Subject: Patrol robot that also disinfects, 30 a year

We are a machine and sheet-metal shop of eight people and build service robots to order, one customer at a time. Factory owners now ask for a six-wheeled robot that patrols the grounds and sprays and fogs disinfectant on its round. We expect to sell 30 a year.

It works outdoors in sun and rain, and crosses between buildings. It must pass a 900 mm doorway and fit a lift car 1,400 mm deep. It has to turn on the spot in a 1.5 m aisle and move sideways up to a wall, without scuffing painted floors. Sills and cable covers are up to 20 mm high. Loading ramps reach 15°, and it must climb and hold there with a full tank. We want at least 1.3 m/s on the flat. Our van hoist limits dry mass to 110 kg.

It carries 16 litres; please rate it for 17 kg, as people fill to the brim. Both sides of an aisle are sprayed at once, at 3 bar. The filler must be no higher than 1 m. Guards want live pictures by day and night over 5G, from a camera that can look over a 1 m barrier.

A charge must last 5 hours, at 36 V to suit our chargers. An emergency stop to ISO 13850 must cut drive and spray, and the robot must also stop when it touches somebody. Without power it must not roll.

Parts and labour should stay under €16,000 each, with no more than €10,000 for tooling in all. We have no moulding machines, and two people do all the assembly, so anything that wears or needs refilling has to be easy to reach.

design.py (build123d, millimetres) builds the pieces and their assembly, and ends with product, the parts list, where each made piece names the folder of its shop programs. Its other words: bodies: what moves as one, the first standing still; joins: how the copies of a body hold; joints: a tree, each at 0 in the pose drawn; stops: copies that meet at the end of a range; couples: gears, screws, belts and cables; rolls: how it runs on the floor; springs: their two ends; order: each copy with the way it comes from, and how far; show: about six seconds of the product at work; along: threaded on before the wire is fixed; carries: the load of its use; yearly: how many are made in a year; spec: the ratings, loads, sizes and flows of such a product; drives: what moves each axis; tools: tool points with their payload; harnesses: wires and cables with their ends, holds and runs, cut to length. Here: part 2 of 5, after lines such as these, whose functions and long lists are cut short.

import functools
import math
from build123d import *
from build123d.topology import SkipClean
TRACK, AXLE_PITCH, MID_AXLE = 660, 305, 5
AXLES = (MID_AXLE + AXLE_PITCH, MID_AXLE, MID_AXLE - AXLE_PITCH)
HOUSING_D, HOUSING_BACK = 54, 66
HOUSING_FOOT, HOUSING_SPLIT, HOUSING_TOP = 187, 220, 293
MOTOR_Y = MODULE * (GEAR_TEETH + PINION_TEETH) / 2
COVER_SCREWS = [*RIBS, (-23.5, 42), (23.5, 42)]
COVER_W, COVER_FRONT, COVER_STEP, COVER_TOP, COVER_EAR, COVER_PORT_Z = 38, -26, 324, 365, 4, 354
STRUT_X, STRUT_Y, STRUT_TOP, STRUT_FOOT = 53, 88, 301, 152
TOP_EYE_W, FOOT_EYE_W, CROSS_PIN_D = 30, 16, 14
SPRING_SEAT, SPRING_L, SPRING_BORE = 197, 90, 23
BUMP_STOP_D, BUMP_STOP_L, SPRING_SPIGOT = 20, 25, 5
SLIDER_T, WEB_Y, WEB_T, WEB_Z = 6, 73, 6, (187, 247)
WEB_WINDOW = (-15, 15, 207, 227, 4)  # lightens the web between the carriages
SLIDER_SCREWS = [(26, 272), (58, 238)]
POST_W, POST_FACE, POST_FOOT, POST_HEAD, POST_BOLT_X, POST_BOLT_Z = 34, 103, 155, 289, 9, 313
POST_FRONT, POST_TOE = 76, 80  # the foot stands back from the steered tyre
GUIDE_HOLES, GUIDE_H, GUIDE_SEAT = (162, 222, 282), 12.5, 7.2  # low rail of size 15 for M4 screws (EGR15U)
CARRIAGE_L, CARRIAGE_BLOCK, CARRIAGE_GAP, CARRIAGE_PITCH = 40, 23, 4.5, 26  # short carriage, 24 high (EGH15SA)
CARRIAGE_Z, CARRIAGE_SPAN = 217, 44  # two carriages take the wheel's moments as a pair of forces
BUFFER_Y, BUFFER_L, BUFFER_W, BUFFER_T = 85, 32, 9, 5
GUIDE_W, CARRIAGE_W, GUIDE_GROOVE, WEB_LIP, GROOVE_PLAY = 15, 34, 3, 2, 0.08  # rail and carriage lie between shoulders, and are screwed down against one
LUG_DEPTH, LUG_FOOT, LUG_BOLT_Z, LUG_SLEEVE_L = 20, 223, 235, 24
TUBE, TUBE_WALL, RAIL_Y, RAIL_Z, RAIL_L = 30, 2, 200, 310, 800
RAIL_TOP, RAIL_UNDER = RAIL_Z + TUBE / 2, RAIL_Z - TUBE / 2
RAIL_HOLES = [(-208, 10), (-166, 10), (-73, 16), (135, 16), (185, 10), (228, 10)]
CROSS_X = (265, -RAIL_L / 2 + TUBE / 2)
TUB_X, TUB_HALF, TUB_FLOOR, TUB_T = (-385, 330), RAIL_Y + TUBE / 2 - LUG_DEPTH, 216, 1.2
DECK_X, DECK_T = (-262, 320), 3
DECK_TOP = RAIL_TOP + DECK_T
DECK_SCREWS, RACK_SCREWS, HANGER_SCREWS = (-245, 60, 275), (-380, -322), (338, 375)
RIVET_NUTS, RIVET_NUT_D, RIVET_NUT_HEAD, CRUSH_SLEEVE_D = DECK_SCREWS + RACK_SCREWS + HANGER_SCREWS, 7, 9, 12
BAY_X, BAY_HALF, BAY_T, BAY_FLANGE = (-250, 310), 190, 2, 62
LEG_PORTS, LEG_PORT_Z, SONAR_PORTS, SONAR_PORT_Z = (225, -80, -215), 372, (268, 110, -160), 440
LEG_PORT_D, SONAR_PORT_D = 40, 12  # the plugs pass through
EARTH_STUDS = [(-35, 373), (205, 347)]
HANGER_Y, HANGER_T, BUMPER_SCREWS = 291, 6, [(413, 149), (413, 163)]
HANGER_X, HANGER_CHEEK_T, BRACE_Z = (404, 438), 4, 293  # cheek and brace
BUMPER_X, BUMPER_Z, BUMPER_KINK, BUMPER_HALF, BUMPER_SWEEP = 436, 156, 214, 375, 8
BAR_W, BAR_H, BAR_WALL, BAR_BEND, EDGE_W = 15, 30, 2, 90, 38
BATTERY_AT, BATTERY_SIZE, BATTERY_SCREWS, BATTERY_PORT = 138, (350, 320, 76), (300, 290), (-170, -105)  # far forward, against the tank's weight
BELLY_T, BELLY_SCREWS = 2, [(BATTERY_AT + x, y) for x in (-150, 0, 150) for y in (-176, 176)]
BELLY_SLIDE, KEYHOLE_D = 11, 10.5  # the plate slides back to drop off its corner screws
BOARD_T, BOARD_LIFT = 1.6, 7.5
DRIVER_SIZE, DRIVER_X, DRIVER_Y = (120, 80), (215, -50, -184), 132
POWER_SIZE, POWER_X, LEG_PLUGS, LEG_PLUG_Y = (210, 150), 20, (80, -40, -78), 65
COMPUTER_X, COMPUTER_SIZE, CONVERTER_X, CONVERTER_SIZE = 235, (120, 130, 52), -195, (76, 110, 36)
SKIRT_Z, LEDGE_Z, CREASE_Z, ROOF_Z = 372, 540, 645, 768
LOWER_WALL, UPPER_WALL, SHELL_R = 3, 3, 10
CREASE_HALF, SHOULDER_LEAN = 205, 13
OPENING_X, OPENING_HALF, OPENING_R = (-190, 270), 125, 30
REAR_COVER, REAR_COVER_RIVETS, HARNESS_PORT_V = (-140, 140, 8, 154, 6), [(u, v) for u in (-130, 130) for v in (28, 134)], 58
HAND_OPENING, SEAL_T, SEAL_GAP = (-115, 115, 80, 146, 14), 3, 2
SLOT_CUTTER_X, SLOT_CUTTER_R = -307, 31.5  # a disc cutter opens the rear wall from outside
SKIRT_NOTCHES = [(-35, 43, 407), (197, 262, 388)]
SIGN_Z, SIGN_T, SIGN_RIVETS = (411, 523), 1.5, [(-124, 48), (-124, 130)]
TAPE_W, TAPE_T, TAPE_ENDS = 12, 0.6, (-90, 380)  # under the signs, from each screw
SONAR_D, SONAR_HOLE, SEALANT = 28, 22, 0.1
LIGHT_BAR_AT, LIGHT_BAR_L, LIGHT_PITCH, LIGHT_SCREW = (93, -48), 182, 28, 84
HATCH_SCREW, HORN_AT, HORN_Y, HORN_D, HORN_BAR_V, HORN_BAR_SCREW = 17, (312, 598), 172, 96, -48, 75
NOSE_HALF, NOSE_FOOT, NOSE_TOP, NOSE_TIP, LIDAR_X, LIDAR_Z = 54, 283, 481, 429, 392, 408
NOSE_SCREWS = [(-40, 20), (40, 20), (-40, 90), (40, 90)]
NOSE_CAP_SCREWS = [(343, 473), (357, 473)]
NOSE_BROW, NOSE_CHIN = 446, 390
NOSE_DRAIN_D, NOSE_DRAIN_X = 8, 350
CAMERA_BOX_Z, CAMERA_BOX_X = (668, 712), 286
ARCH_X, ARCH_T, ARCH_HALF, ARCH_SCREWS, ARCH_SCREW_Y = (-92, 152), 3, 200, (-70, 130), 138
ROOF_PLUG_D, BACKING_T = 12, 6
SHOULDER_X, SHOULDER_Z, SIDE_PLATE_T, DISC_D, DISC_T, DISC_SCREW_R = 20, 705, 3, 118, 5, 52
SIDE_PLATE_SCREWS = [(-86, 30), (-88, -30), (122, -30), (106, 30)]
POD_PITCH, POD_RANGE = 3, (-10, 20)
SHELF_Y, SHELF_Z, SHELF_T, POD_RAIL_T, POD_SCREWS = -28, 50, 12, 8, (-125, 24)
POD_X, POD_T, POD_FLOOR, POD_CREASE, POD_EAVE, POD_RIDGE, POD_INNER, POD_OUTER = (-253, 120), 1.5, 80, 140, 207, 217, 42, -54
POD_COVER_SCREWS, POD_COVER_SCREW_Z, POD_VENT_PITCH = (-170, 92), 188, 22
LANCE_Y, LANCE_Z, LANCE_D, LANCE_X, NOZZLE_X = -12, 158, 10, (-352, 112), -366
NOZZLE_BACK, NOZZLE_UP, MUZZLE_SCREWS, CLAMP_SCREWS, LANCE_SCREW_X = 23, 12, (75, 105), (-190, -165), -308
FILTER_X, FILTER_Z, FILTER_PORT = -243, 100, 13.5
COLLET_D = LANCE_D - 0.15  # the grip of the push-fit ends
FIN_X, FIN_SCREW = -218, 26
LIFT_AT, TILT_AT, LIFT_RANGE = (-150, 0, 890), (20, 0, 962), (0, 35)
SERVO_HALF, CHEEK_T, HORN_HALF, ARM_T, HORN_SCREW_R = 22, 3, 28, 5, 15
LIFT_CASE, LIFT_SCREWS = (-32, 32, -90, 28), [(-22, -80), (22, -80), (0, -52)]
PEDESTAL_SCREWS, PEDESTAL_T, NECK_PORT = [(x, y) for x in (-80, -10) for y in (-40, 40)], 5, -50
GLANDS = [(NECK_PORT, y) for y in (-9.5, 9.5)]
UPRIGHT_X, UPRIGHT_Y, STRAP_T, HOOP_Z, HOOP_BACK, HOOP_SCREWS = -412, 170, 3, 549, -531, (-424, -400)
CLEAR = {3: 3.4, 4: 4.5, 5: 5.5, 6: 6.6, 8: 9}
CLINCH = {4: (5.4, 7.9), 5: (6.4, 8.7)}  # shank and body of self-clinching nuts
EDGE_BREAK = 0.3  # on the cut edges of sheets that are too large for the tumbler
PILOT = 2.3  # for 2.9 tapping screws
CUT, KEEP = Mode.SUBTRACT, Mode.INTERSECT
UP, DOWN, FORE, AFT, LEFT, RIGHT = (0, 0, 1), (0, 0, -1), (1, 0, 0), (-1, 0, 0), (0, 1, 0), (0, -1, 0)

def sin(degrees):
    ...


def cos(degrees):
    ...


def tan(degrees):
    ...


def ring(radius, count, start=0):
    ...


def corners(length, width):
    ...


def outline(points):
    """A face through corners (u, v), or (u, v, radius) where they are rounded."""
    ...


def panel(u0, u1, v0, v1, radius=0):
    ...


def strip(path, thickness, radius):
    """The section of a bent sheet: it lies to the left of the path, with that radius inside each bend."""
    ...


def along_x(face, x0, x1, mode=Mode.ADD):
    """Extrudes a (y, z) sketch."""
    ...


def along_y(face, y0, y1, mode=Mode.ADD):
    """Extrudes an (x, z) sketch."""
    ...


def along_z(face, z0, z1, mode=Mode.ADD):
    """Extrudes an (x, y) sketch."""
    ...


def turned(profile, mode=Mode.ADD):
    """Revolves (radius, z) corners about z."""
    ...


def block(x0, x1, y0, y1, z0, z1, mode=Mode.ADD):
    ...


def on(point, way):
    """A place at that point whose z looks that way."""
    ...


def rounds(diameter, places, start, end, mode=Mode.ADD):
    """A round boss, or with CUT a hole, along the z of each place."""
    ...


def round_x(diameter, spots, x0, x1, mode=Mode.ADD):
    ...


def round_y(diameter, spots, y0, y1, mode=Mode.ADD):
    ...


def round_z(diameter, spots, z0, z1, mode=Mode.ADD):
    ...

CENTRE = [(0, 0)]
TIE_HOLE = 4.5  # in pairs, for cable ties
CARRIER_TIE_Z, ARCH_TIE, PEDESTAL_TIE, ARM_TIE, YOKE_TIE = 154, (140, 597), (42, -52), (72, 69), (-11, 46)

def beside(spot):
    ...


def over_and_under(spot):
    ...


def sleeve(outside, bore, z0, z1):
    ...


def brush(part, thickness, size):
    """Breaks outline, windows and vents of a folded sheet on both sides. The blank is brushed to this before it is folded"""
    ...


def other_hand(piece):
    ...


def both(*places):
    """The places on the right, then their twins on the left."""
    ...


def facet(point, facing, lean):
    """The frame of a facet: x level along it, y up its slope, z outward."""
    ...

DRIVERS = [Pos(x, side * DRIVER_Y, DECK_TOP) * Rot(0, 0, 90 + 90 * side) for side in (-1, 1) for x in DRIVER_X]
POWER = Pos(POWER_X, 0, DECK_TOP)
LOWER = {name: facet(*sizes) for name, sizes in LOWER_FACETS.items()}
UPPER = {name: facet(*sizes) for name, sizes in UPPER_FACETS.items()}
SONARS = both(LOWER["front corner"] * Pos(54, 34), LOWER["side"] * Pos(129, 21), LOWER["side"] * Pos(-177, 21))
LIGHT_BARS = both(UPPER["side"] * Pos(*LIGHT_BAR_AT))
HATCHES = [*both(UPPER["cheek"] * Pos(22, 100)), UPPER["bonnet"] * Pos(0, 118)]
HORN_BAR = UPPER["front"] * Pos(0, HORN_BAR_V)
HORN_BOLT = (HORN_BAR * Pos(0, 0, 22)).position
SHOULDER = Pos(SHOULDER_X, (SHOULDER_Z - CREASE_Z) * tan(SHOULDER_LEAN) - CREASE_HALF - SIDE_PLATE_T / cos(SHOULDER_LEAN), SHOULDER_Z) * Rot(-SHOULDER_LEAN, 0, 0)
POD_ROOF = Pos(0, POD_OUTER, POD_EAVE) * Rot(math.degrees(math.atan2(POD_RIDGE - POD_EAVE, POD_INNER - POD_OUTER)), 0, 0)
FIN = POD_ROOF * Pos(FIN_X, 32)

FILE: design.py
def make_motor_cover():
    half, ear = COVER_W / 2, HOUSING_TOP + COVER_EAR
    with BuildPart() as part:
        along_z(panel(-half, half, COVER_FRONT, HOUSING_BACK, 2), COVER_STEP, COVER_TOP)
        along_z(panel(0.8 - half, half - 0.8, COVER_FRONT + 1.5, HOUSING_BACK - 1, 3), HOUSING_TOP, COVER_STEP)
        for z in (COVER_STEP, (COVER_STEP + COVER_TOP) / 2):
            block(-half - 1, half + 1, COVER_FRONT + (-0.5 if z == COVER_STEP else 3), HOUSING_BACK - 2, z, z + 2)
        for y in (4, 34):
            block(-half - 1, half + 1, y, y + 2, COVER_STEP, COVER_TOP + 1)
        block(-1, 1, COVER_FRONT - 1, HOUSING_BACK - 2, COVER_STEP, COVER_TOP + 1)
        for x, y in COVER_SCREWS:
            along_z(panel(x - 4, x + 4, y - 4, y + 9, 3) if y < 0 else panel(min(x, 0) - 3.5, max(x, 0) + 3.5, y - 5, y + 5, 3), HOUSING_TOP, ear)
        for side in (-1, 1):  # gussets beside the front screws
            along_x(outline([(-31, ear - 1), (-31, ear + 9), (COVER_FRONT + 2, ear + 19), (COVER_FRONT + 5, ear + 19), (COVER_FRONT + 5, ear - 1)]), side * 19.7 - 0.7, side * 19.7 + 0.7)
            block(side * 16, side * 19.7, COVER_FRONT + 2, COVER_FRONT + 5, ear - 1, ear + 19)
        along_z(panel(2.4 - half, half - 2.4, COVER_FRONT + 3.5, HOUSING_BACK - 5, 2), HOUSING_TOP, COVER_TOP - 2, CUT)
        round_z(CLEAR[3], COVER_SCREWS, HOUSING_TOP, ear, CUT)
        round_y(7, [(0, COVER_PORT_Z)], 55, 70, CUT)
        block(-3, 3, HOUSING_BACK, HOUSING_BACK + 7, COVER_PORT_Z - 5.5, COVER_PORT_Z - 3)  # tongue for a cable tie
    return part.part


def make_tie_collar():
    """Sits on the motor. The wires are tied to its bar, so that their twist stops short of the solder joints."""
    with BuildPart() as part:
        round_z(32.6, [(0, MOTOR_Y)], -6, 6)
        block(-2, 2, 6, MOTOR_Y, -6, 6)
        block(-2, 2, 9, 12.3, -3, 3, CUT)
        round_z(30.2, [(0, MOTOR_Y)], -6, 6, CUT)
    return part.part


def make_angle_sensor():
    with BuildPart() as part:
        turned([(8.3, -2), (11, -2), (11, 0), (12.3, 0), (12.3, 8), (8.3, 8)])
    return part.part


# ---- Suspension

RAIL_FACE = TRACK / 2 - RAIL_Y - TUBE / 2


def guide_groove():
    """The rail's groove, as (x, z). It runs out sideways at both ends."""
    half, wide = GUIDE_W / 2 + GROOVE_PLAY, POST_W / 2 + 8
    side = [(wide, POST_FOOT), (wide, POST_FOOT + 14), (half, POST_FOOT + 14), (half, POST_HEAD - 14), (wide, POST_HEAD - 14), (wide, POST_HEAD)]
    return outline(side + [(-x, z) for x, z in side[::-1]])


def make_leg_post():
    lands = POST_FACE - GUIDE_GROOVE
    with BuildPart() as part:
        along_x(outline([(POST_TOE, POST_FOOT - 8), (RAIL_FACE, POST_FOOT - 8), (RAIL_FACE, RAIL_TOP), (POST_FRONT, RAIL_TOP), (POST_FRONT, POST_HEAD),
                         (lands, POST_HEAD), (lands, POST_FOOT), (POST_TOE, POST_FOOT)]), -POST_W / 2, POST_W / 2)
        along_y(guide_groove(), lands, POST_FACE, CUT)
        round_x(CROSS_PIN_D, [(STRUT_Y, STRUT_TOP)], -POST_W, POST_W, CUT)
        round_y(8, [(x, POST_BOLT_Z) for x in (-POST_BOLT_X, POST_BOLT_X)], RAIL_FACE - 22, RAIL_FACE, CUT)
        round_y(8, [(0, LUG_BOLT_Z)], POST_FACE, RAIL_FACE, CUT)
        round_y(4, [(0, z) for z in GUIDE_HOLES], POST_FACE, RAIL_FACE, CUT)
    return part.part


def make_post_lug():
    """Welded under the rail and to the tub, it takes the post's third bolt."""
    half, back = TUBE / 2, RAIL_FACE + LUG_DEPTH
    with BuildPart() as part:
        along_z(panel(-half, half, RAIL_FACE, back, 2 * TUBE_WALL), LUG_FOOT, RAIL_UNDER)
        along_z(panel(TUBE_WALL - half, half - TUBE_WALL, RAIL_FACE + TUBE_WALL, back - TUBE_WALL, TUBE_WALL), LUG_FOOT, RAIL_UNDER, CUT)
        round_y(CRUSH_SLEEVE_D + 0.1, [(0, LUG_BOLT_Z)], RAIL_FACE, back, CUT)
    return part.part


def guide_section(play):
    side = [(7.5 + play, POST_FACE), (7.5 + play, POST_FACE - 5.6), (5.5 + play, POST_FACE - 7.3), (5.5 + play, POST_FACE - 8.5), (7.5 + play, POST_FACE - 10), (7.5 + play, POST_FACE - GUIDE_H - play)]
    return outline(side + [(-x, y) for x, y in side[::-1]])


def make_guide_rail():
    with BuildPart() as part:
        along_z(guide_section(0), POST_FOOT + 1, POST_HEAD - 1)
        round_y(CLEAR[4], [(0, z) for z in GUIDE_HOLES], POST_FACE - GUIDE_H, POST_FACE, CUT)
        round_y(7.5, [(0, z) for z in GUIDE_HOLES], POST_FACE - GUIDE_H, POST_FACE - GUIDE_SEAT, CUT)
    return part.part


CARRIAGES = [Pos(0, 0, CARRIAGE_Z + side * CARRIAGE_SPAN / 2) for side in (-1, 1)]
CARRIAGE_HOLES = [(side * CARRIAGE_PITCH / 2, 0) for side in (-1, 1)]
CARRIAGE_SCREWS = [(x, CARRIAGE_Z + z) for x, z in corners(CARRIAGE_PITCH, CARRIAGE_SPAN)]


def make_guide_carriage():
    face = WEB_Y + WEB_T
    with BuildPart() as part:
        block(-CARRIAGE_W / 2, CARRIAGE_W / 2, face, POST_FACE - CARRIAGE_GAP, -CARRIAGE_BLOCK / 2, CARRIAGE_BLOCK / 2)
        block(-16.5, 16.5, face + 1, POST_FACE - CARRIAGE_GAP, -CARRIAGE_L / 2, CARRIAGE_L / 2)
        along_z(guide_section(0.1), -CARRIAGE_L / 2, CARRIAGE_L / 2, CUT)
        round_y(4, CARRIAGE_HOLES, face, face + 6, CUT)
    return part.part


def make_slider_plate():
    with BuildPart() as part:
        along_x(outline([(16, 226, 4), (44, 226, 6), (64, 198, 10), (76, STRUT_FOOT - 12, 8), (100, STRUT_FOOT - 12, 10), (100, 190, 20), (82, 215, 20), (82, 262, 8), (66, 286, 6), (16, 286, 4)]), -SLIDER_T / 2, SLIDER_T / 2)
        round_x(CLEAR[5], SLIDER_SCREWS, -SLIDER_T, SLIDER_T, CUT)
        round_x(CLEAR[6], [(STRUT_Y, STRUT_FOOT)], -SLIDER_T, SLIDER_T, CUT)
    return part.part


def web_blank():
    with BuildPart() as part:
        along_y(panel(-HOUSING_D / 2, HOUSING_D / 2, *WEB_Z), WEB_Y, WEB_Y + WEB_T + WEB_LIP)
        along_y(panel(*WEB_WINDOW), WEB_Y, WEB_Y + WEB_T + WEB_LIP, CUT)
        round_y(CLEAR[4], CARRIAGE_SCREWS, WEB_Y, WEB_Y + WEB_T + WEB_LIP, CUT)
    return part.part


def make_slider_web():
    seat, half = WEB_Y + WEB_T, CARRIAGE_W / 2 + GROOVE_PLAY
    with BuildPart() as part:
        add(web_blank())
        along_y(panel(-half, half, *WEB_Z), seat, seat + WEB_LIP, CUT)
    return part.part


STUD_L = STRUT_X - FOOT_EYE_W / 2 - HOUSING_D / 2 - SLIDER_T
CROSS_PIN_L = 2 * STRUT_X - TOP_EYE_W
STRUT_STUD = [(0, 0), (7.5, 0), (8, 0.5), (8, STUD_L - 0.5), (7.5, STUD_L), (0, STUD_L)]
PIN_END = [(0, 0), (CROSS_PIN_D / 2 - 0.7, 0), (CROSS_PIN_D / 2 - 0.2, 0.5), (CROSS_PIN_D / 2 - 0.2, (CROSS_PIN_L - POST_W) / 2), (CROSS_PIN_D / 2 + 0.02, (CROSS_PIN_L - POST_W) / 2 + 1)]
CROSS_PIN = PIN_END + [(r, CROSS_PIN_L - z) for r, z in PIN_END[::-1]]


def make_strut_stud():
    with BuildPart() as part:
        turned(STRUT_STUD)
        round_z(6, CENTRE, 0, STUD_L, CUT)
    return part.part


def make_cross_pin():
    with BuildPart() as part:
        turned(CROSS_PIN)
        round_z(6, CENTRE, 0, 16, CUT)
        round_z(6, CENTRE, CROSS_PIN_L - 16, CROSS_PIN_L, CUT)
    return part.part


def make_damper_body():
    with BuildPart() as part:
        turned([(0, STRUT_FOOT + 6), (7, STRUT_FOOT + 6), (7, 163), (12, 163), (12, 169), (9, 169), (9, 187), (11, 187), (11, 244), (0, 244)])
        along_z(outline(ring(16, 6)), SPRING_SEAT - 9, SPRING_SEAT)
        round_x(18, [(0, STRUT_FOOT)], -FOOT_EYE_W / 2, FOOT_EYE_W / 2)
        round_x(6.2, [(0, STRUT_FOOT)], -FOOT_EYE_W, FOOT_EYE_W, CUT)
        round_z(8.2, CENTRE, 180, 244, CUT)
    return part.part


def make_damper_rod():
    seat = SPRING_SEAT + SPRING_L
    with BuildPart() as part:
        turned([(0, 212), (4, 212), (4, seat - SPRING_SPIGOT), (11, seat - SPRING_SPIGOT), (11, seat), (14.8, seat), (14.8, seat + 9), (0, seat + 9)])
        round_x(22, [(0, STRUT_TOP)], -TOP_EYE_W / 2, TOP_EYE_W / 2)
        round_x(6.2, [(0, STRUT_TOP)], -TOP_EYE_W, TOP_EYE_W, CUT)
    return part.part


def make_bump_stop():
    """Grips the damper's rod inside the spring, and cushions the last half of the bump travel."""
    top, radius = SPRING_SEAT + SPRING_L - SPRING_SPIGOT, BUMP_STOP_D / 2
    nose = top - BUMP_STOP_L
    with BuildPart() as part:
        turned([(4, nose), (radius - 1, nose), (radius, nose + 3), (radius, top), (4, top)])
    return part.part


def make_buffer():
    """A pad at each end of the rail. The lower one catches the leg when its wheel leaves the ground, and carries it."""
    with BuildPart() as part:
        along_z(panel(-BUFFER_L / 2, BUFFER_L / 2, -BUFFER_W / 2, BUFFER_W / 2, 1), 0, BUFFER_T)
    return part.part


def make_spring(wire):
    return sleeve(SPRING_BORE + 2 * wire, SPRING_BORE, 0, SPRING_L)


# ---- Chassis and bumper


def square_tube(length):
    half = TUBE / 2
    along_x(panel(-half, half, -half, half, 2 * TUBE_WALL), -length / 2, length / 2)
    along_x(panel(TUBE_WALL - half, half - TUBE_WALL, TUBE_WALL - half, half - TUBE_WALL, TUBE_WALL), -length / 2, length / 2, CUT)


SLEEVE_SEATS = both(*[on((x + dx, -TUBE / 2, POST_BOLT_Z - RAIL_Z), RIGHT) for x in AXLES for dx in (-POST_BOLT_X, POST_BOLT_X)])
COUNTERSUNK = [(SLEEVE_SEATS, CRUSH_SLEEVE_D + 0.1, 15), ([Pos(x, 0, TUBE / 2) for x in RIVET_NUTS], RIVET_NUT_D, RIVET_NUT_HEAD)]  # the sleeves' welds are dressed flush
COUNTERSUNK += [(both(on((x, -TUBE / 2, 0), RIGHT)), diameter, diameter + 2 * EDGE_BREAK) for x, diameter in RAIL_HOLES]


def make_rail():
    with BuildPart() as part:
        square_tube(RAIL_L)
        chamfer(part.faces().filter_by(Axis.X).edges(), EDGE_BREAK)  # the sawn ends are deburred by hand
        for places, diameter, mouth in COUNTERSUNK:
            with Locations(*places):
                CounterSinkHole(diameter / 2, mouth / 2, 2 * TUBE_WALL, 90)
    return part.part


def make_rivet_nut(closed=False):
    body, head = RIVET_NUT_D / 2, RIVET_NUT_HEAD / 2
    with BuildPart() as part:
        turned([(2.5, -10), (body - 0.4, -10), (body, -9.6), (body, body - head), (head, 0), (2.8, 0), (2.8, -4.5), (2.5, -4.5)])
        if closed:
            turned([(0, -15), (body - 0.4, -15), (body - 0.4, -10), (2.5, -10), (2.5, -14), (0, -14)])
    return part.part


CROSS_L = 2 * RAIL_Y - TUBE
CROSS_VENTS = [(side * DRIVER_Y + way * (DRIVER_SIZE[1] / 2 - 5), CROSS_X[0] - DRIVER_X[0] - DRIVER_SIZE[0] / 2 + 5) for side in (-1, 1) for way in (-1, 1)]


def make_cross_member():
    with BuildPart() as part:
        square_tube(CROSS_L)
        round_z(6, CROSS_VENTS, 0, TUBE, CUT)  # they vent the welds and clear the drivers' screws
    return part.part


def trough(half, floor, top, thickness):
    return strip([(-half, top), (-half, floor), (half, floor), (half, top)], thickness, 2)


def battery_plan(longer, wider):
    """The battery's outline, that much larger, with room behind it to slide back."""
    x, y = BATTERY_SIZE[0] / 2 + longer, BATTERY_SIZE[1] / 2 + wider
    return panel(BATTERY_AT - x - BELLY_SLIDE, BATTERY_AT + x, -y, y, 12)


def make_battery_tub(edge_break=EDGE_BREAK):
    with BuildPart() as part:
        along_x(trough(TUB_HALF, TUB_FLOOR, RAIL_UNDER, TUB_T), *TUB_X)
        along_z(battery_plan(3, 3), TUB_FLOOR, TUB_FLOOR + TUB_T, CUT)
        round_z(CLINCH[5][0], BELLY_SCREWS, TUB_FLOOR, TUB_FLOOR + TUB_T, CUT)
        round_y(CRUSH_SLEEVE_D + 0.5, [(x, LUG_BOLT_Z) for x in AXLES], -TUB_HALF, TUB_HALF, CUT)
        round_z(8, [(TUB_X[0] + 20, 0)], TUB_FLOOR, TUB_FLOOR + TUB_T, CUT)  # drain
        brush(part, TUB_T, edge_break)
    return part.part


def make_belly_plate():
    """The battery stands on it, and comes out downward with it. Its keyholes hang on the loosened corner screws until it is slid back."""
    half, keyed = CLEAR[5] / 2, BELLY_SCREWS[:2] + BELLY_SCREWS[4:]
    with BuildPart() as part:
        along_z(battery_plan(12, 25), TUB_FLOOR - BELLY_T, TUB_FLOOR)
        round_z(CLEAR[5], BELLY_SCREWS[2:4] + [(BATTERY_AT + x, y) for x, y in corners(*BATTERY_SCREWS)], TUB_FLOOR - BELLY_T, TUB_FLOOR, CUT)
        for x, y in keyed:
            along_z(panel(x - half, x + BELLY_SLIDE, y - half, y + half, half), TUB_FLOOR - BELLY_T, TUB_FLOOR, CUT)
        round_z(KEYHOLE_D, [(x + BELLY_SLIDE, y) for x, y in keyed], TUB_FLOOR - BELLY_T, TUB_FLOOR, CUT)
    return part.part


def make_tub_end():
    half, floor = TUB_HALF - TUB_T, TUB_FLOOR + TUB_T
    with BuildPart() as part:
        along_x(outline([(-half, RAIL_UNDER), (-half, floor, 2), (half, floor, 2), (half, RAIL_UNDER)]), -TUB_T / 2, TUB_T / 2)
    return part.part


def make_right_hanger():
    back, front = HANGER_X
    with BuildPart() as part:
        along_x(strip([(HANGER_T - HANGER_Y, 138), (HANGER_T - HANGER_Y, 312), (-232, RAIL_TOP), (TUBE / 2 - RAIL_Y, RAIL_TOP)], HANGER_T, HANGER_T), 325, front)
        along_z(outline([(320, -300), (back, -300), (back, -221, 4), (320, -221)]), 100, 340, CUT)
        along_y(outline([(front, 280), (421, 175), (421, 130), (front + 5, 130), (front + 5, 280)]), -300, -280, CUT)
        round_z(CLEAR[5], [(x, -RAIL_Y) for x in HANGER_SCREWS], RAIL_TOP, RAIL_TOP + HANGER_T, CUT)
        round_y(CLEAR[5], BUMPER_SCREWS, -300, -280, CUT)
    return part.part


BRACE_L = HANGER_Y - HANGER_T - RAIL_Y - TUBE / 2 - HANGER_CHEEK_T


def make_hanger_brace():
    """A closed tube between the hanger's leg and its cheek, which takes the twist of a knock on the bumper."""
    x, z = TUBE / 2, LUG_DEPTH / 2
    with BuildPart() as part:
        along_y(panel(-x, x, -z, z, 2 * TUBE_WALL), -BRACE_L / 2, BRACE_L / 2)
        along_y(panel(TUBE_WALL - x, x - TUBE_WALL, TUBE_WALL - z, z - TUBE_WALL, TUBE_WALL), -BRACE_L / 2, BRACE_L / 2, CUT)
    return part.part


def make_hanger_cheek():
    (back, front), foot = HANGER_X, BRACE_Z - LUG_DEPTH / 2 - 3
    with BuildPart() as part:
        along_y(outline([(328, RAIL_TOP), (328, RAIL_TOP - 8), (back - 4, foot, 8), (front, foot, 4), (front, RAIL_TOP)]), -HANGER_CHEEK_T / 2, HANGER_CHEEK_T / 2)
    return part.part


def make_left_hanger():
    return other_hand(make_right_hanger())


def bumper_plan(start, width):
    """A band of the swept-back bumper, that far ahead of the bar's back."""
    kink = BUMPER_KINK + start * tan(BUMPER_SWEEP / 2)
    tip = (BUMPER_X - (BUMPER_HALF - BUMPER_KINK) * tan(BUMPER_SWEEP) + start * cos(BUMPER_SWEEP), BUMPER_HALF + start * sin(BUMPER_SWEEP))
    return strip([tip, (BUMPER_X + start, kink), (BUMPER_X + start, -kink), (tip[0], -tip[1])], width, BAR_BEND - BAR_W / 2 + start)


def make_bumper_bar():
    with BuildPart() as part:
        along_z(bumper_plan(0, BAR_W), -BAR_H / 2, BAR_H / 2)
        along_z(bumper_plan(BAR_WALL, BAR_W - 2 * BAR_WALL), BAR_WALL - BAR_H / 2, BAR_H / 2 - BAR_WALL, CUT)
    return part.part


def make_safety_edge():
    tip = Pos(BUMPER_X - (BUMPER_HALF - BUMPER_KINK) * tan(BUMPER_SWEEP), -BUMPER_HALF) * Rot(0, 0, -BUMPER_SWEEP)
    with BuildPart() as cap:
        along_y(panel(-1, BAR_W + EDGE_W + 0.5, -17, 17, 7), -2, 2)
    with BuildPart() as part:
        along_z(bumper_plan(BAR_W, EDGE_W), -16, 16)
        fillet([e for e in part.edges() if abs(e.center().Z) > 15 and abs(e.center().Y) < BUMPER_HALF - 20], 6)
        with Locations(*both(tip * Pos(0, -2))):
            add(cap.part)
    return part.part


def make_bumper_lug():
    back = BUMPER_X - (HANGER_Y - HANGER_T - BUMPER_KINK) * tan(BUMPER_SWEEP)
    with BuildPart() as part:
        along_y(outline([(404, BUMPER_Z - 14, 3), (back, BUMPER_Z - 14), (back, BUMPER_Z + 14), (404, BUMPER_Z + 14, 3)]), -HANGER_T / 2, HANGER_T / 2)
        round_y(5, BUMPER_SCREWS, -HANGER_T, HANGER_T, CUT)
    return part.part


# ---- Electrics bay


def board_holes(size):
    return corners(size[0] - 10, size[1] - 10)


def unit_ears(size):
    return [(0, side * (size[1] / 2 + 7)) for side in (-1, 1)]


def make_deck():
    half = RAIL_Y + TUBE / 2 - 2
    with BuildPart() as part:
        along_z(panel(*DECK_X, -half, half, 5), RAIL_TOP, DECK_TOP)
        along_z(panel(*BATTERY_PORT, -25, 25, 8), RAIL_TOP, DECK_TOP, CUT)
        rounds(3, [board * Pos(*spot) for board in DRIVERS for spot in board_holes(DRIVER_SIZE)], -DECK_T, 0, CUT)
        rounds(3, [POWER * Pos(*spot) for spot in POWER_HOLES], -DECK_T, 0, CUT)
        round_z(CLINCH[4][0], UNIT_SCREWS, RAIL_TOP, DECK_TOP, CUT)
        round_z(CLEAR[5], [(x, y) for x in DECK_SCREWS for y in (-RAIL_Y, RAIL_Y)], RAIL_TOP, DECK_TOP, CUT)
    return part.part


POWER_HOLES = board_holes(POWER_SIZE) + [(0, side * (POWER_SIZE[1] / 2 - 5)) for side in (-1, 1)]
UNIT_SCREWS = [(at + x, y) for at, size in ((COMPUTER_X, COMPUTER_SIZE), (CONVERTER_X, CONVERTER_SIZE)) for x, y in unit_ears(size)]
BAY_TOP = LEDGE_Z - LOWER_WALL
END_PORTS = [(0, 430), (75, 355)]

def make_right_bay_wall():
    with BuildPart() as part:
        along_x(strip([(BAY_FLANGE - BAY_HALF, BAY_TOP), (-BAY_HALF, BAY_TOP), (-BAY_HALF, DECK_TOP)], BAY_T, 3), *BAY_X)
        round_y(LEG_PORT_D, [(x, LEG_PORT_Z) for x in LEG_PORTS], -BAY_HALF, BAY_T - BAY_HALF, CUT)
        round_y(SONAR_PORT_D, [(x, SONAR_PORT_Z) for x in SONAR_PORTS], -BAY_HALF, BAY_T - BAY_HALF, CUT)
        round_y(CLEAR[5], EARTH_STUDS, -BAY_HALF, BAY_T - BAY_HALF, CUT)
        round_z(CLINCH[5][0], [(x, -ARCH_SCREW_Y) for x in ARCH_SCREWS], BAY_TOP - BAY_T, BAY_TOP, CUT)
    return part.part


def make_left_bay_wall():
    return other_hand(make_right_bay_wall())


def make_bay_end():
    half, top = BAY_HALF - BAY_T, BAY_TOP - BAY_T
    with BuildPart() as part:
        along_x(outline([(-half, DECK_TOP), (half, DECK_TOP), (half, top, 3), (-half, top, 3)]), 0, BAY_T)
        round_x(20, END_PORTS, 0, BAY_T, CUT)
        along_x(Pos(0, SKIRT_Z) * panel(*HAND_OPENING), 0, BAY_T, CUT)  # for a hand and for cooling air
    return part.part


def make_battery():
    length, width, height = BATTERY_SIZE
    with BuildPart() as part:
        along_z(panel(-length / 2, length / 2, -width / 2, width / 2, 12), 0, height)
        block(-length / 2 - 2, 0, -16, 30, height / 2 - 9, height / 2 + 9)  # its sockets
        round_z(5, corners(*BATTERY_SCREWS), 0, 10, CUT)
    return part.part


def bare_board(size, holes):
    with BuildPart() as part:
        along_z(panel(-size[0] / 2, size[0] / 2, -size[1] / 2, size[1] / 2), 0, BOARD_T)
        round_z(3.2, holes, 0, BOARD_T, CUT)
    return part.part


def make_driver_board():
    return bare_board(DRIVER_SIZE, board_holes(DRIVER_SIZE))


def make_power_board():
    return bare_board(POWER_SIZE, POWER_HOLES)


def board_carrier(size, holes):
    x, y = size[0] / 2, size[1] / 2
    with BuildPart() as part:
        along_z(panel(1 - x, x - 1, 1 - y, y - 1, 3), 0, 5)
        along_z(panel(5 - x, x - 5, 5 - y, y - 5, 3), 0, 5, CUT)
        round_z(7.5, holes, 0, BOARD_LIFT)
        round_z(CLEAR[3], holes, 0, BOARD_LIFT, CUT)
    return part.part


def make_driver_carrier():
    return board_carrier(DRIVER_SIZE, board_holes(DRIVER_SIZE))


def make_power_carrier():
    return board_carrier(POWER_SIZE, POWER_HOLES)


def make_finned_unit(size):
    """A boxed unit with cooling fins, two ears and a plain strip along the back of its top."""
    x, y, height = size[0] / 2, size[1] / 2, size[2]
    with BuildPart() as part:
        block(-x, x, -y, y, 0, height)
        along_z(panel(-15, 15, -y - 13, y + 13, 4), 0, 2)
        with Locations((12, 0, height)):
            with GridLocations(1, 10, 1, int(size[1] / 10) - 1):
                Box(size[0] - 24, 6, 16, mode=CUT)
        round_z(CLEAR[4], unit_ears(size), 0, 2, CUT)
    return part.part


def make_sensor_box(length, width, height):
    with BuildPart() as part:
        along_z(panel(-length / 2, length / 2, -width / 2, width / 2, 2), 0, height)
    return part.part


# ---- Body shells and what they carry


def faceted(facets, foot, top, under):
    """The body that the facets and their left twins enclose, with rounded edges, that far under its skin."""
    with BuildPart() as part:
        block(-500, 500, -500, 500, foot - 2 * SHELL_R, top - SHELL_R)
        for frame in facets.values():
            for place in both(frame) if frame.position.Y else [frame]:
                split(bisect_by=Plane(place).offset(-SHELL_R), keep=Keep.BOTTOM)
        offset(amount=SHELL_R - under, kind=Kind.ARC)
        split(bisect_by=Plane.XY.offset(foot))
    return part.part


@functools.cache
def lower_body(under):
    return faceted(LOWER, SKIRT_Z, LEDGE_Z, under)


@functools.cache
def upper_body(under):
    return faceted(UPPER, LEDGE_Z + SEAL_GAP, ROOF_Z, under)


SIGN_SCREWS = both(*[LOWER["side"] * Pos(*spot) for spot in SIGN_RIVETS])
REAR_COVER_SCREWS = [LOWER["rear"] * Pos(*spot) for spot in REAR_COVER_RIVETS]
LOWER_SCREWS = SIGN_SCREWS + REAR_COVER_SCREWS
BREATHERS = [*both(UPPER["rear corner"] * Pos(-55, -45)), UPPER["back"] * Pos(0, 30)]
BROW_SCREWS = [facet((NOSE_TIP, 0, NOSE_BROW), 0, -math.degrees(math.atan2(NOSE_TIP - NOSE_CHIN, NOSE_BROW - NOSE_FOOT))) * Pos(y, -7) for y in (-34, 34)]
LIGHT_SCREWS = [bar * Pos(x, 0) for bar in LIGHT_BARS for x in (-LIGHT_SCREW, LIGHT_SCREW)]
HATCH_SCREWS = [hatch * Pos(x, 0) for hatch in HATCHES for x in (-HATCH_SCREW, HATCH_SCREW)]
HORN_BAR_SCREWS = [HORN_BAR * Pos(x, 0) for x in (-HORN_BAR_SCREW, HORN_BAR_SCREW)]
HORN_PORTS = [HORN_BAR * Pos(x, -28) for x in (-105, 105)]
PLATE_SCREWS = both(*[SHOULDER * on((x, 0, z), RIGHT) for x, z in SIDE_PLATE_SCREWS])
DISC_SCREWS = both(*[SHOULDER * on((x, 0, z), RIGHT) for x, z in ring(DISC_SCREW_R, 4, 45)])
ARCH_FEET = [(x, y) for x in ARCH_SCREWS for y in (-ARCH_SCREW_Y, ARCH_SCREW_Y)]
BACKING_PADS = [screw * on((0, 0, -wall), DOWN) for screws, wall in ((LOWER_SCREWS, LOWER_WALL), (LIGHT_SCREWS + HATCH_SCREWS, UPPER_WALL)) for screw in screws]
CAMERA_Z = sum(CAMERA_BOX_Z) / 2


def make_lower_shell():
    with BuildPart() as part:
        add(lower_body(0))
        add(lower_body(LOWER_WALL), mode=CUT)
        along_z(panel(*OPENING_X, -OPENING_HALF, OPENING_HALF, OPENING_R), LEDGE_Z - 10, LEDGE_Z, CUT)
        for x0, x1, top in SKIRT_NOTCHES:
            block(x0, x1, -300, 300, SKIRT_Z, top, CUT)
        round_z(CLEAR[5], ARCH_FEET, LEDGE_Z - 10, LEDGE_Z, CUT)
        rounds(SONAR_HOLE, SONARS, -5, 1, CUT)
        rounds(PILOT, LOWER_SCREWS, -5, 1, CUT)
        along_z(panel(SLOT_CUTTER_X - SLOT_CUTTER_R, SLOT_CUTTER_X + SLOT_CUTTER_R, *HAND_OPENING[:2], SLOT_CUTTER_R), SKIRT_Z + HAND_OPENING[2], SKIRT_Z + HAND_OPENING[3], CUT)
        rounds(CLEAR[3], [LOWER["front"] * Pos(*spot) for spot in NOSE_SCREWS], -5, 1, CUT)
        rounds(25, [LOWER["front"] * Pos(0, HARNESS_PORT_V), LOWER["rear"] * Pos(0, HARNESS_PORT_V)], -5, 1, CUT)
    return part.part


def make_upper_shell():
    with BuildPart() as part:
        add(upper_body(0))
        add(upper_body(UPPER_WALL), mode=CUT)
        rounds(CLEAR[5], PLATE_SCREWS + DISC_SCREWS, -9, 0, CUT)
        rounds(PILOT, LIGHT_SCREWS + HATCH_SCREWS, -5, 1, CUT)
        rounds(CLEAR[5], HORN_BAR_SCREWS, -5, 1, CUT)
        rounds(16, LIGHT_BARS + HATCHES + HORN_PORTS, -5, 1, CUT)
        rounds(32, [UPPER["bonnet"] * Pos(0, 56)], -5, 1, CUT)
        round_z(CLEAR[5], PEDESTAL_SCREWS, ROOF_Z - 5, ROOF_Z, CUT)
        round_z(32, [(NECK_PORT, 0)], ROOF_Z - 5, ROOF_Z, CUT)
        round_z(ROOF_PLUG_D, ARCH_FEET, ROOF_Z - 5, ROOF_Z, CUT)
        rounds(ROOF_PLUG_D, BREATHERS, -5, 1, CUT)
    return part.part


def make_rim_seal():
    """Lies on the ledge under the upper shell's rim, and keeps what runs down out of the bay."""
    foot = lambda under: Pos(0, 0, -SEAL_GAP) * upper_body(under).faces().sort_by(Axis.Z)[0]
    with BuildPart() as part:
        extrude(foot(-1), SEAL_T, dir=UP)
        extrude(foot(UPPER_WALL + 4), SEAL_T, dir=UP, mode=CUT)
    return part.part


def make_rear_cover():
    """Shuts the hand opening, through which fuses and plugs are reached once the tank is off."""
    with BuildPart() as part:
        along_z(panel(*REAR_COVER), 0, SIGN_T)
        along_z(panel(-14, 14, -20, HARNESS_PORT_V + 14, 14), 0, SIGN_T, CUT)
        round_z(CLEAR[3], REAR_COVER_RIVETS, 0, SIGN_T, CUT)
    return part.part


def make_backing_pad():
    """Cemented behind a shell, it gives a tapping screw two diameters of hold."""
    with BuildPart() as part:
        along_z(panel(-5, 5, -10, 10, 5), 0, BACKING_T)
        round_z(PILOT, CENTRE, 0, BACKING_T, CUT)
    return part.part


def make_push_in(*head):
    """A plug with that head profile. Its fins take any wall that the forming leaves."""
    r = ROOF_PLUG_D / 2
    fins = [spot for k in range(3) for spot in ((r - 0.05, -UPPER_WALL - 1.5 * k), (r + 0.35, -UPPER_WALL - 1.5 * k - 0.8))]
    with BuildPart() as part:
        turned([*head, (r - 0.05, 0), *fins, (r - 0.55, -9.5), (r - 1.1, -9.5), (r - 1.1, 0), (0, 0)])
        with Locations((0, 0, -5.4)):
            with PolarLocations(r, 4):
                Box(6, 1.5, 9, mode=CUT)
    return part.part


def make_arch():
    """The inner frame that takes the loads of neck and shoulders down to the bay. Its four screws are reached through the roof;
    with the two spray hoses unplugged it then lifts off with upper shell, neck and pods, on the service loops of its harnesses, and lays the boards open."""
    top = ROOF_Z - UPPER_WALL
    inside = CREASE_HALF - UPPER_WALL / cos(SHOULDER_LEAN)
    side = [(ARCH_SCREW_Y - 10, LEDGE_Z), (ARCH_HALF, LEDGE_Z), (ARCH_HALF, CREASE_Z + (inside - ARCH_HALF) / tan(SHOULDER_LEAN)), (inside - (top - CREASE_Z) * tan(SHOULDER_LEAN), top)]
    with BuildPart() as part:
        along_x(strip(side + [(-y, z) for y, z in side[::-1]], ARCH_T, 5), *ARCH_X)
        along_y(panel(-60, 125, 566, 628, 12), -250, 250, CUT)
        along_z(panel(25, 120, -110, 110, 15), top - ARCH_T, top, CUT)
        rounds(CLINCH[5][0], PLATE_SCREWS + DISC_SCREWS, -12, 0, CUT)
        round_z(CLINCH[5][0], PEDESTAL_SCREWS, top - ARCH_T, top, CUT)
        round_z(32, [(NECK_PORT, 0)], top - ARCH_T, top, CUT)
        round_z(CLEAR[5], ARCH_FEET, LEDGE_Z, LEDGE_Z + ARCH_T, CUT)
        round_y(TIE_HOLE, over_and_under(ARCH_TIE), -ARCH_HALF, ARCH_HALF, CUT)
        round_z(ROOF_PLUG_D + 2, ARCH_FEET, top - ARCH_T, top, CUT)  # for the driver
    return part.part


def make_sign_tape():
    """Lets the shell grow under the sign in the sun."""
    with BuildPart() as part:
        block(*TAPE_ENDS, -TAPE_W / 2, TAPE_W / 2, 0, TAPE_T)
        round_z(CLEAR[3], CENTRE, 0, TAPE_T, CUT)
    return part.part


def make_right_sign(edge_break=EDGE_BREAK):
    with BuildPart() as part:
        add(lower_body(-TAPE_T - SIGN_T))
        add(lower_body(-TAPE_T), mode=CUT)
        block(-220, 340, -300, -200, *SIGN_Z, KEEP)
        split(bisect_by=Plane(LOWER["front corner"] * on((52, 0, 0), AFT)))
        rounds(SONAR_D + 2, SONARS[:1], -2, 4, CUT)
        rounds(CLEAR[3], SIGN_SCREWS[:2], -2, 4, CUT)
        brush(part, SIGN_T, edge_break)
    return part.part


def make_left_sign(edge_break=EDGE_BREAK):
    return other_hand(make_right_sign(edge_break))


def make_front_sign():
    with BuildPart() as part:
        along_x(strip([(-152 * cos(7), -152 * sin(7)), (0, 0), (24, 0)], SIGN_T, 2), -55, 55)
    return part.part


def make_sonar():
    with BuildPart() as part:
        r = SONAR_HOLE / 2
        turned([(0, -16), (r - 0.6, -16), (r + 0.4, -LOWER_WALL - 0.1), (r - 0.1, -LOWER_WALL - 0.1), (r - 0.1, 0), (SONAR_D / 2, 0), (SONAR_D / 2 - 1, 4, 2), (9, 4), (8.5, 3), (8, 4), (0, 4)])
    return part.part


LENSES = [(LIGHT_PITCH * (k - 2.5), 0) for k in range(6)]


def make_light_bar():
    half = LIGHT_BAR_L / 2
    with BuildPart() as part:
        along_z(panel(-half, half, -18, 18, 18), 0, 4)
        along_z(panel(2 - half, half - 2, -16, 16, 16), 4, 10)
        fillet(part.edges().group_by(Axis.Z)[-1], 3)
        with Locations(*[(x, y, 7.5) for x, y in LENSES]):
            Cone(5, 10, 5, mode=CUT)
        round_z(8, LENSES, 5, 9)
        round_z(CLEAR[3], ring(LIGHT_SCREW, 2), 0, 4, CUT)
        round_z(6, ring(LIGHT_SCREW, 2), 4, 10, CUT)
    return part.part


def make_hatch():
    with BuildPart() as part:
        along_z(panel(-24, 24, -17, 17, 5), 0, 3)
        along_z(panel(-9, 9, -22, 22, 2), 0, 3)
        round_z(CLEAR[3], ring(HATCH_SCREW, 2), 0, 3, CUT)
    return part.part


def make_horn_bar(edge_break=EDGE_BREAK):
    with BuildPart() as part:
        along_y(strip([(-HORN_Y, 34), (-HORN_Y, 0), (HORN_Y, 0), (HORN_Y, 34)], 3, 3), -13, 13)
        round_z(CLINCH[5][0], ring(HORN_BAR_SCREW, 2), 0, 3, CUT)
        round_x(CLEAR[6], [(0, 22)], -HORN_Y, HORN_Y, CUT)
        brush(part, STRAP_T, edge_break)
    return part.part


HORN_THREAD = (HORN_BOLT.X - HORN_AT[0], HORN_BOLT.Z - HORN_AT[1])


def make_right_horn():
    """A snail horn: its diaphragm case, the screwed cover and the mouth that looks ahead."""
    r = HORN_D / 2
    screws = [((r - 8) * cos(a), (r - 8) * sin(a)) for a in (62, 92, 240, 268, 298)]
    with BuildPart() as part:
        round_y(HORN_D - 6, CENTRE, -24, 0)
        round_y(HORN_D + 4, CENTRE, -4, -1)
        round_y(HORN_D, CENTRE, -26, -18)
        round_y(4, ring(r - 3, 24), -18, -4)
        loft([Plane.XZ.offset(26) * outline([(-40, -26, 20), (42, -30, 2), (42, 30, 2), (-40, 26, 20)]), Plane.XZ.offset(40) * outline([(-22, -16, 10), (42, -20, 2), (42, 20, 2), (-22, 16, 10)])])
        round_y(7, screws, -28.5, -26)
        round_y(3, screws, -28.5, -26.5, CUT)
        block(38, 60, -50, 5, -60, 60, CUT)
        along_x(panel(-35, -8, -17, 17, 4), 24, 40, CUT)
        round_y(6, [HORN_THREAD], -10, 0, CUT)
    return part.part


def make_left_horn():
    return other_hand(make_right_horn())


def make_camera_box():
    foot, top = CAMERA_BOX_Z
    with BuildPart() as part:
        along_z(panel(200, CAMERA_BOX_X, -52, 52, 8), foot, top)
        chamfer(part.edges().group_by(Axis.Z)[-1], 2)
        along_z(panel(190, CAMERA_BOX_X - 4, -47, 47, 5), foot + 4, top - 4, CUT)
        split(bisect_by=Plane(UPPER["bonnet"]))
        along_x(panel(-38, 38, foot + 8, top - 8, 6), CAMERA_BOX_X - 1, CAMERA_BOX_X, CUT)
        round_x(14.2, [(0, CAMERA_Z)], CAMERA_BOX_X - 5, CAMERA_BOX_X, CUT)
    return part.part


def make_front_camera():
    with BuildPart() as part:
        block(-14, -4, -15, 15, -13, 13)
        round_x(14, CENTRE, -4, 1)
    return part.part


def nose_body(under):
    half = NOSE_HALF - under
    with BuildPart() as part:
        rows = [(NOSE_FOOT + under, NOSE_CHIN), (NOSE_BROW, NOSE_TIP), (NOSE_TOP + under, NOSE_TIP)]
        loft([Plane.XY.offset(z) * panel(300, tip - under, -half, half, 12 - under) for z, tip in rows], ruled=True)
        split(bisect_by=Plane(LOWER["front"]).offset(under))
    return part.part


def make_nose():
    screws = [LOWER["front"] * Pos(*spot) for spot in NOSE_SCREWS]
    with BuildPart() as part:
        add(nose_body(0))
        add(nose_body(3), mode=CUT)
        block(LIDAR_X - 24, LIDAR_X + 18, 1 - NOSE_HALF, NOSE_HALF - 1, LIDAR_Z - 4, LIDAR_Z)
        along_y(panel(366, 450, 449, 500, 6), -60, 60, CUT)  # the lidar's slot
        round_z(NOSE_DRAIN_D, [(NOSE_DRAIN_X, 0)], NOSE_FOOT, NOSE_FOOT + 4, CUT)  # lets out the rain that the slot lets in
        round_y(CLEAR[3], NOSE_CAP_SCREWS, 0, NOSE_HALF, CUT)
        rounds(8, BROW_SCREWS, -11, -1)
        rounds(PILOT, BROW_SCREWS, -10, 0, CUT)
        rounds(8, screws, 0, 10)
        rounds(PILOT, screws, 0, 9, CUT)
        rounds(25, [LOWER["front"] * Pos(0, HARNESS_PORT_V)], -1, 4, CUT)
    return part.part


def make_nose_cap():
    with BuildPart() as part:
        along_z(panel(300, NOSE_TIP, -NOSE_HALF, NOSE_HALF, 12), NOSE_TOP, NOSE_TOP + 14)
        fillet(part.edges().group_by(Axis.Z)[-1], 5)
        split(bisect_by=Plane(LOWER["front"]))
        along_z(panel(340, NOSE_TIP - 4, 4 - NOSE_HALF, NOSE_HALF - 4, 8), NOSE_TOP, NOSE_TOP + 10, CUT)
        along_z(panel(368, 416, -40, 40, 2), NOSE_TOP + 13.4, NOSE_TOP + 14, CUT)
        block(338, 362, NOSE_HALF - 12, NOSE_HALF - 3, NOSE_TOP - 13, NOSE_TOP + 10)
        round_y(PILOT, NOSE_CAP_SCREWS, 0, NOSE_HALF, CUT)
    return part.part


def make_lidar():
    with BuildPart() as part:
        along_z(panel(-22, 22, -24, 24, 4), 0, 42)
        round_z(36, [(4, 0)], 42, 70)
    return part.part


# ---- Shoulders and spray pods


def make_side_plate():
    with BuildPart() as part:
        along_y(outline([(-100, -41, 6), (140, -41, 6), (116, 41, 10), (-98, 41, 6)]), -SIDE_PLATE_T / 2, SIDE_PLATE_T / 2)
        round_y(DISC_D, CENTRE, -SIDE_PLATE_T / 2, SIDE_PLATE_T / 2)
        round_y(CLEAR[5], SIDE_PLATE_SCREWS + ring(DISC_SCREW_R, 4, 45), -SIDE_PLATE_T, SIDE_PLATE_T, CUT)
    return part.part


def make_shoulder_disc():
    with BuildPart() as part:
        with BuildSketch(Plane.XZ):
            Circle(DISC_D / 2)
            for k in range(4):
                SlotArc(Edge.make_circle(DISC_SCREW_R, start_angle=45 + 90 * k + POD_RANGE[0], end_angle=45 + 90 * k + POD_RANGE[1]), CLEAR[5], mode=CUT)
        extrude(amount=DISC_T / 2, both=True)
    return part.part


def make_shoulder_arm():
    on_disc = lambda z: (z * tan(SHOULDER_LEAN) - DISC_T / cos(SHOULDER_LEAN), z)
    with BuildPart() as part:
        along_y(outline([on_disc(-28), on_disc(SHELF_Z), (-38, SHELF_Z), (-38, 6, 10), (-18, -26, 4)]), -7.5, 7.5)
    return part.part


def make_shelf():
    with BuildPart() as part:
        along_z(outline([(-145, -13, 4), (-20, -18), (40, -18, 4), (40, 18, 4), (-20, 18), (-145, 13, 4)]), 0, SHELF_T)
        round_z(5, [(x, 0) for x in POD_SCREWS], 0, SHELF_T, CUT)
    return part.part


def make_pod_rail():
    with BuildPart() as part:
        along_z(panel(-228, 36, -15, 15, 2), 0, POD_RAIL_T)
        along_z(panel(-215, -150, -5, 5, 5), 0, POD_RAIL_T, CUT)
        along_z(panel(-105, 5, -5, 5, 5), 0, POD_RAIL_T, CUT)
        round_z(CLEAR[5], [(x, 0) for x in POD_SCREWS], 0, POD_RAIL_T, CUT)
    return part.part


def make_right_pod_tray(edge_break=EDGE_BREAK):
    inner = POD_INNER - POD_T
    with BuildPart() as part:
        along_x(strip([(-36, POD_FLOOR), (8, POD_FLOOR), (inner, POD_CREASE), (inner, 196)], POD_T, 2), -200, POD_X[1])
        round_z(CLEAR[5], [(x, SHELF_Y) for x in POD_SCREWS], POD_FLOOR, POD_FLOOR + POD_T, CUT)
        round_z(CLEAR[3], [(x, LANCE_Y) for x in MUZZLE_SCREWS + CLAMP_SCREWS], POD_FLOOR, POD_FLOOR + POD_T, CUT)
        round_y(CLINCH[4][0], [(x, POD_COVER_SCREW_Z) for x in POD_COVER_SCREWS], inner - POD_T, inner, CUT)
        brush(part, POD_T, edge_break)
    return part.part


def make_right_pod_cover(edge_break=EDGE_BREAK):
    vents = [-110 + POD_VENT_PITCH * k for k in range(9)]
    with BuildPart() as part:
        along_x(strip([(POD_INNER, 172), (POD_INNER, POD_RIDGE), (POD_OUTER, POD_EAVE), (POD_OUTER - 7, POD_CREASE), (-41, POD_FLOOR)], POD_T, 2), *POD_X)
        rounds(10, [POD_ROOF * Pos(x, y) for x in vents for y in (24, 72)], -3, 1, CUT)
        round_y(8.5, [(x, 202) for x in vents], POD_INNER - POD_T, POD_INNER, CUT)
        round_y(CLEAR[4], [(x, POD_COVER_SCREW_Z) for x in POD_COVER_SCREWS], POD_INNER - POD_T, POD_INNER, CUT)
        rounds(CLINCH[4][0], [FIN * Pos(x, -8) for x in (-FIN_SCREW, FIN_SCREW)], -3, 1, CUT)
        brush(part, POD_T, edge_break)
    return part.part


def make_left_pod_tray(edge_break=EDGE_BREAK):
    return other_hand(make_right_pod_tray(edge_break))


def make_left_pod_cover(edge_break=EDGE_BREAK):
    return other_hand(make_right_pod_cover(edge_break))


def make_pod_fin():
    with BuildPart() as part:
        along_z(panel(-34, 38, -13, 13, 3), 0, 2)
        along_y(outline([(-34, 2), (38, 2), (28, 27, 3), (-34, 27, 1)]), -2, 2)
        round_z(CLEAR[4], corners(2 * FIN_SCREW, 16), 0, 2, CUT)
    return part.part


def make_muzzle():
    floor, axis = POD_FLOOR + POD_T, [(0, LANCE_Z + 4)]
    with BuildPart() as part:
        round_x(64, axis, 66, 150)
        along_y(outline([(66, floor), (116, floor), (116, 106), (141, 106), (146, 140), (66, 140)]), -14, 14)
        round_x(59, axis, 76, 151, CUT)
        along_y(panel(130, 170, 136, 147, 5.5), -40, 40, CUT)
        along_y(panel(74, 108, floor + 12, 124, 4), -14, 14, CUT)
        round_x(LANCE_D + 0.3, [(0, LANCE_Z)], 60, 80, CUT)
        round_z(PILOT, [(x, 0) for x in MUZZLE_SCREWS], floor, floor + 9, CUT)
    return part.part


def make_lance_holder():
    floor, axis = POD_FLOOR + POD_T, [(0, LANCE_Z)]
    with BuildPart() as part:
        round_x(33, axis, -322, -156)
        round_x(28, axis, -328, -322)
        block(-320, LANCE_SCREW_X + 10, -9, 9, LANCE_Z, LANCE_Z + 16.5)
        along_y(outline([(-198, floor), (-156, floor), (-156, 150), (FILTER_X + 10, 150), (FILTER_X + 10, 110), (-198, 110)]), -10, 10)
        round_x(LANCE_D + 0.3, axis, -330, -150, CUT)
        round_x(26, axis, -290, -150, CUT)
        round_z(PILOT, [(x, 0) for x in CLAMP_SCREWS], floor, floor + 9, CUT)
        round_z(6, [(LANCE_SCREW_X, 0)], LANCE_Z, LANCE_Z + 20, CUT)
    return part.part


def make_lance():
    with BuildPart() as part:
        round_x(LANCE_D, CENTRE, *LANCE_X)
        round_x(LANCE_D - 2, CENTRE, *LANCE_X, CUT)
    return part.part


def make_lance_union():
    with BuildPart() as part:
        turned([(COLLET_D / 2, -14), (9, -14), (9, 12), (7, 14), (3, 14), (3, 0), (COLLET_D / 2, 0)])
    return part.part


def make_line_filter():
    with BuildPart() as part:
        along_x(panel(-FILTER_PORT - 9, FILTER_PORT + 9, 10, 36, 8), -10, 10)
        round_z(14, [(0, -FILTER_PORT), (0, FILTER_PORT)], 0, 14)
        round_z(6, [(0, -FILTER_PORT), (0, FILTER_PORT)], 0, 24, CUT)
        round_y(12, [(0, 24)], -FILTER_PORT - 4, FILTER_PORT + 4, CUT)
    return part.part


def make_nozzle():
    with BuildPart() as bell:
        turned([(0, -9), (9, -9), (9, 14), (31, 18, 4), (35, 44), (43, 60), (43, 63), (40, 63), (31, 44), (19, 40), (19, 34), (3, 30), (3, -3), (0, -3)])
        with Locations((0, 0, 33)):
            with PolarLocations(34, 12):
                Box(4, 3, 20)
        with Locations((0, 0, 44)):
            with PolarLocations(27, 12, 15):
                Box(12, 1.5, 8)
    with BuildPart() as part:
        round_x(16, CENTRE, 6, 30)
        along_x(outline(ring(11.5, 6)), 20, 30)
        add(Rot(0, -NOZZLE_BACK, 0) * bell.part)
        round_x(5.5, CENTRE, 0, 30, CUT)
        round_x(COLLET_D, CENTRE, LANCE_X[0] - NOZZLE_X, 30, CUT)
    return part.part


def make_nozzle_rose():
    with BuildPart() as part:
        turned([(17, 34), (19, 34), (19, 54, 3), (0, 56), (0, 54), (17, 52)])
        round_z(2, CENTRE + ring(10, 6), 50, 58, CUT)
    return part.part


# ---- Neck

HORN_SCREWS = ring(HORN_SCREW_R, 4, 30)
ARM_TIP = (TILT_AT[0] - LIFT_AT[0], TILT_AT[2] - LIFT_AT[2])
ARM_PANELS = [[(14, 64, 4), (34, 48, 4), (83, 48, 4), (83, 83, 4), (34, 81, 4)], [(96, 49, 4), (147, 51, 4), (147, 86, 4), (96, 84, 4)]]
ARM_BACK = [(120, 98), (26, 93), (-33, 44)]
ARM_BACK_SLOPE = math.degrees(math.atan2(ARM_BACK[0][1] - ARM_BACK[1][1], ARM_BACK[0][0] - ARM_BACK[1][0]))
BACK_STUDS = [Pos(ARM_BACK[1][0], y, ARM_BACK[1][1]) * Rot(0, -ARM_BACK_SLOPE, 0) * Pos(18, 0) for y in (-18, 18)]


def make_pedestal_base():
    with BuildPart() as part:
        along_z(panel(-115, 2, -50, 50, 8), 0, PEDESTAL_T)
        round_z(CLEAR[5], PEDESTAL_SCREWS, 0, PEDESTAL_T, CUT)
        round_z(12, GLANDS, 0, PEDESTAL_T, CUT)  # M12 x 1.5
    return part.part


def make_gland(bore):
    with BuildPart() as part:
        turned([(0, -8), (6, -8), (6, 5.5), (8.35, 5.5), (8.35, 16.5), (6, 22), (0, 22)])
        along_z(outline(ring(15 / math.sqrt(3), 6)), 0, 3.5)
        round_z(bore, CENTRE, -8, 22, CUT)
        round_z(7, CENTRE, -8, 12, CUT)
    return part.part


def make_pedestal_cheek():
    foot = ROOF_Z + PEDESTAL_T - LIFT_AT[2]
    with BuildPart() as part:
        along_y(outline([(40, foot), (145, foot), (40, -40, 10), (-34, -40, 5), (-34, -92, 5), (15, -92, 10)]), -CHEEK_T / 2, CHEEK_T / 2)
        round_y(CLEAR[4], LIFT_SCREWS, -CHEEK_T, CHEEK_T, CUT)
        round_y(TIE_HOLE, beside(PEDESTAL_TIE), -CHEEK_T, CHEEK_T, CUT)
    return part.part


def make_servo_case(size, screws):
    with BuildPart() as part:
        along_y(panel(*size, 6), -SERVO_HALF, SERVO_HALF)
        round_y(20.1, CENTRE, -SERVO_HALF, SERVO_HALF, CUT)
        for side in (-1, 1):
            round_y(4, screws, side * (SERVO_HALF - 9), side * SERVO_HALF, CUT)
    return part.part


def make_servo_output():
    with BuildPart() as part:
        round_y(20, CENTRE, -HORN_HALF, HORN_HALF)
        for side in (-1, 1):
            round_y(40, CENTRE, side * (SERVO_HALF + 0.2), side * HORN_HALF)
            round_y(4, HORN_SCREWS, side * SERVO_HALF, side * HORN_HALF, CUT)
            round_y(6, CENTRE, side * (HORN_HALF - 12), side * HORN_HALF, CUT)
    return part.part
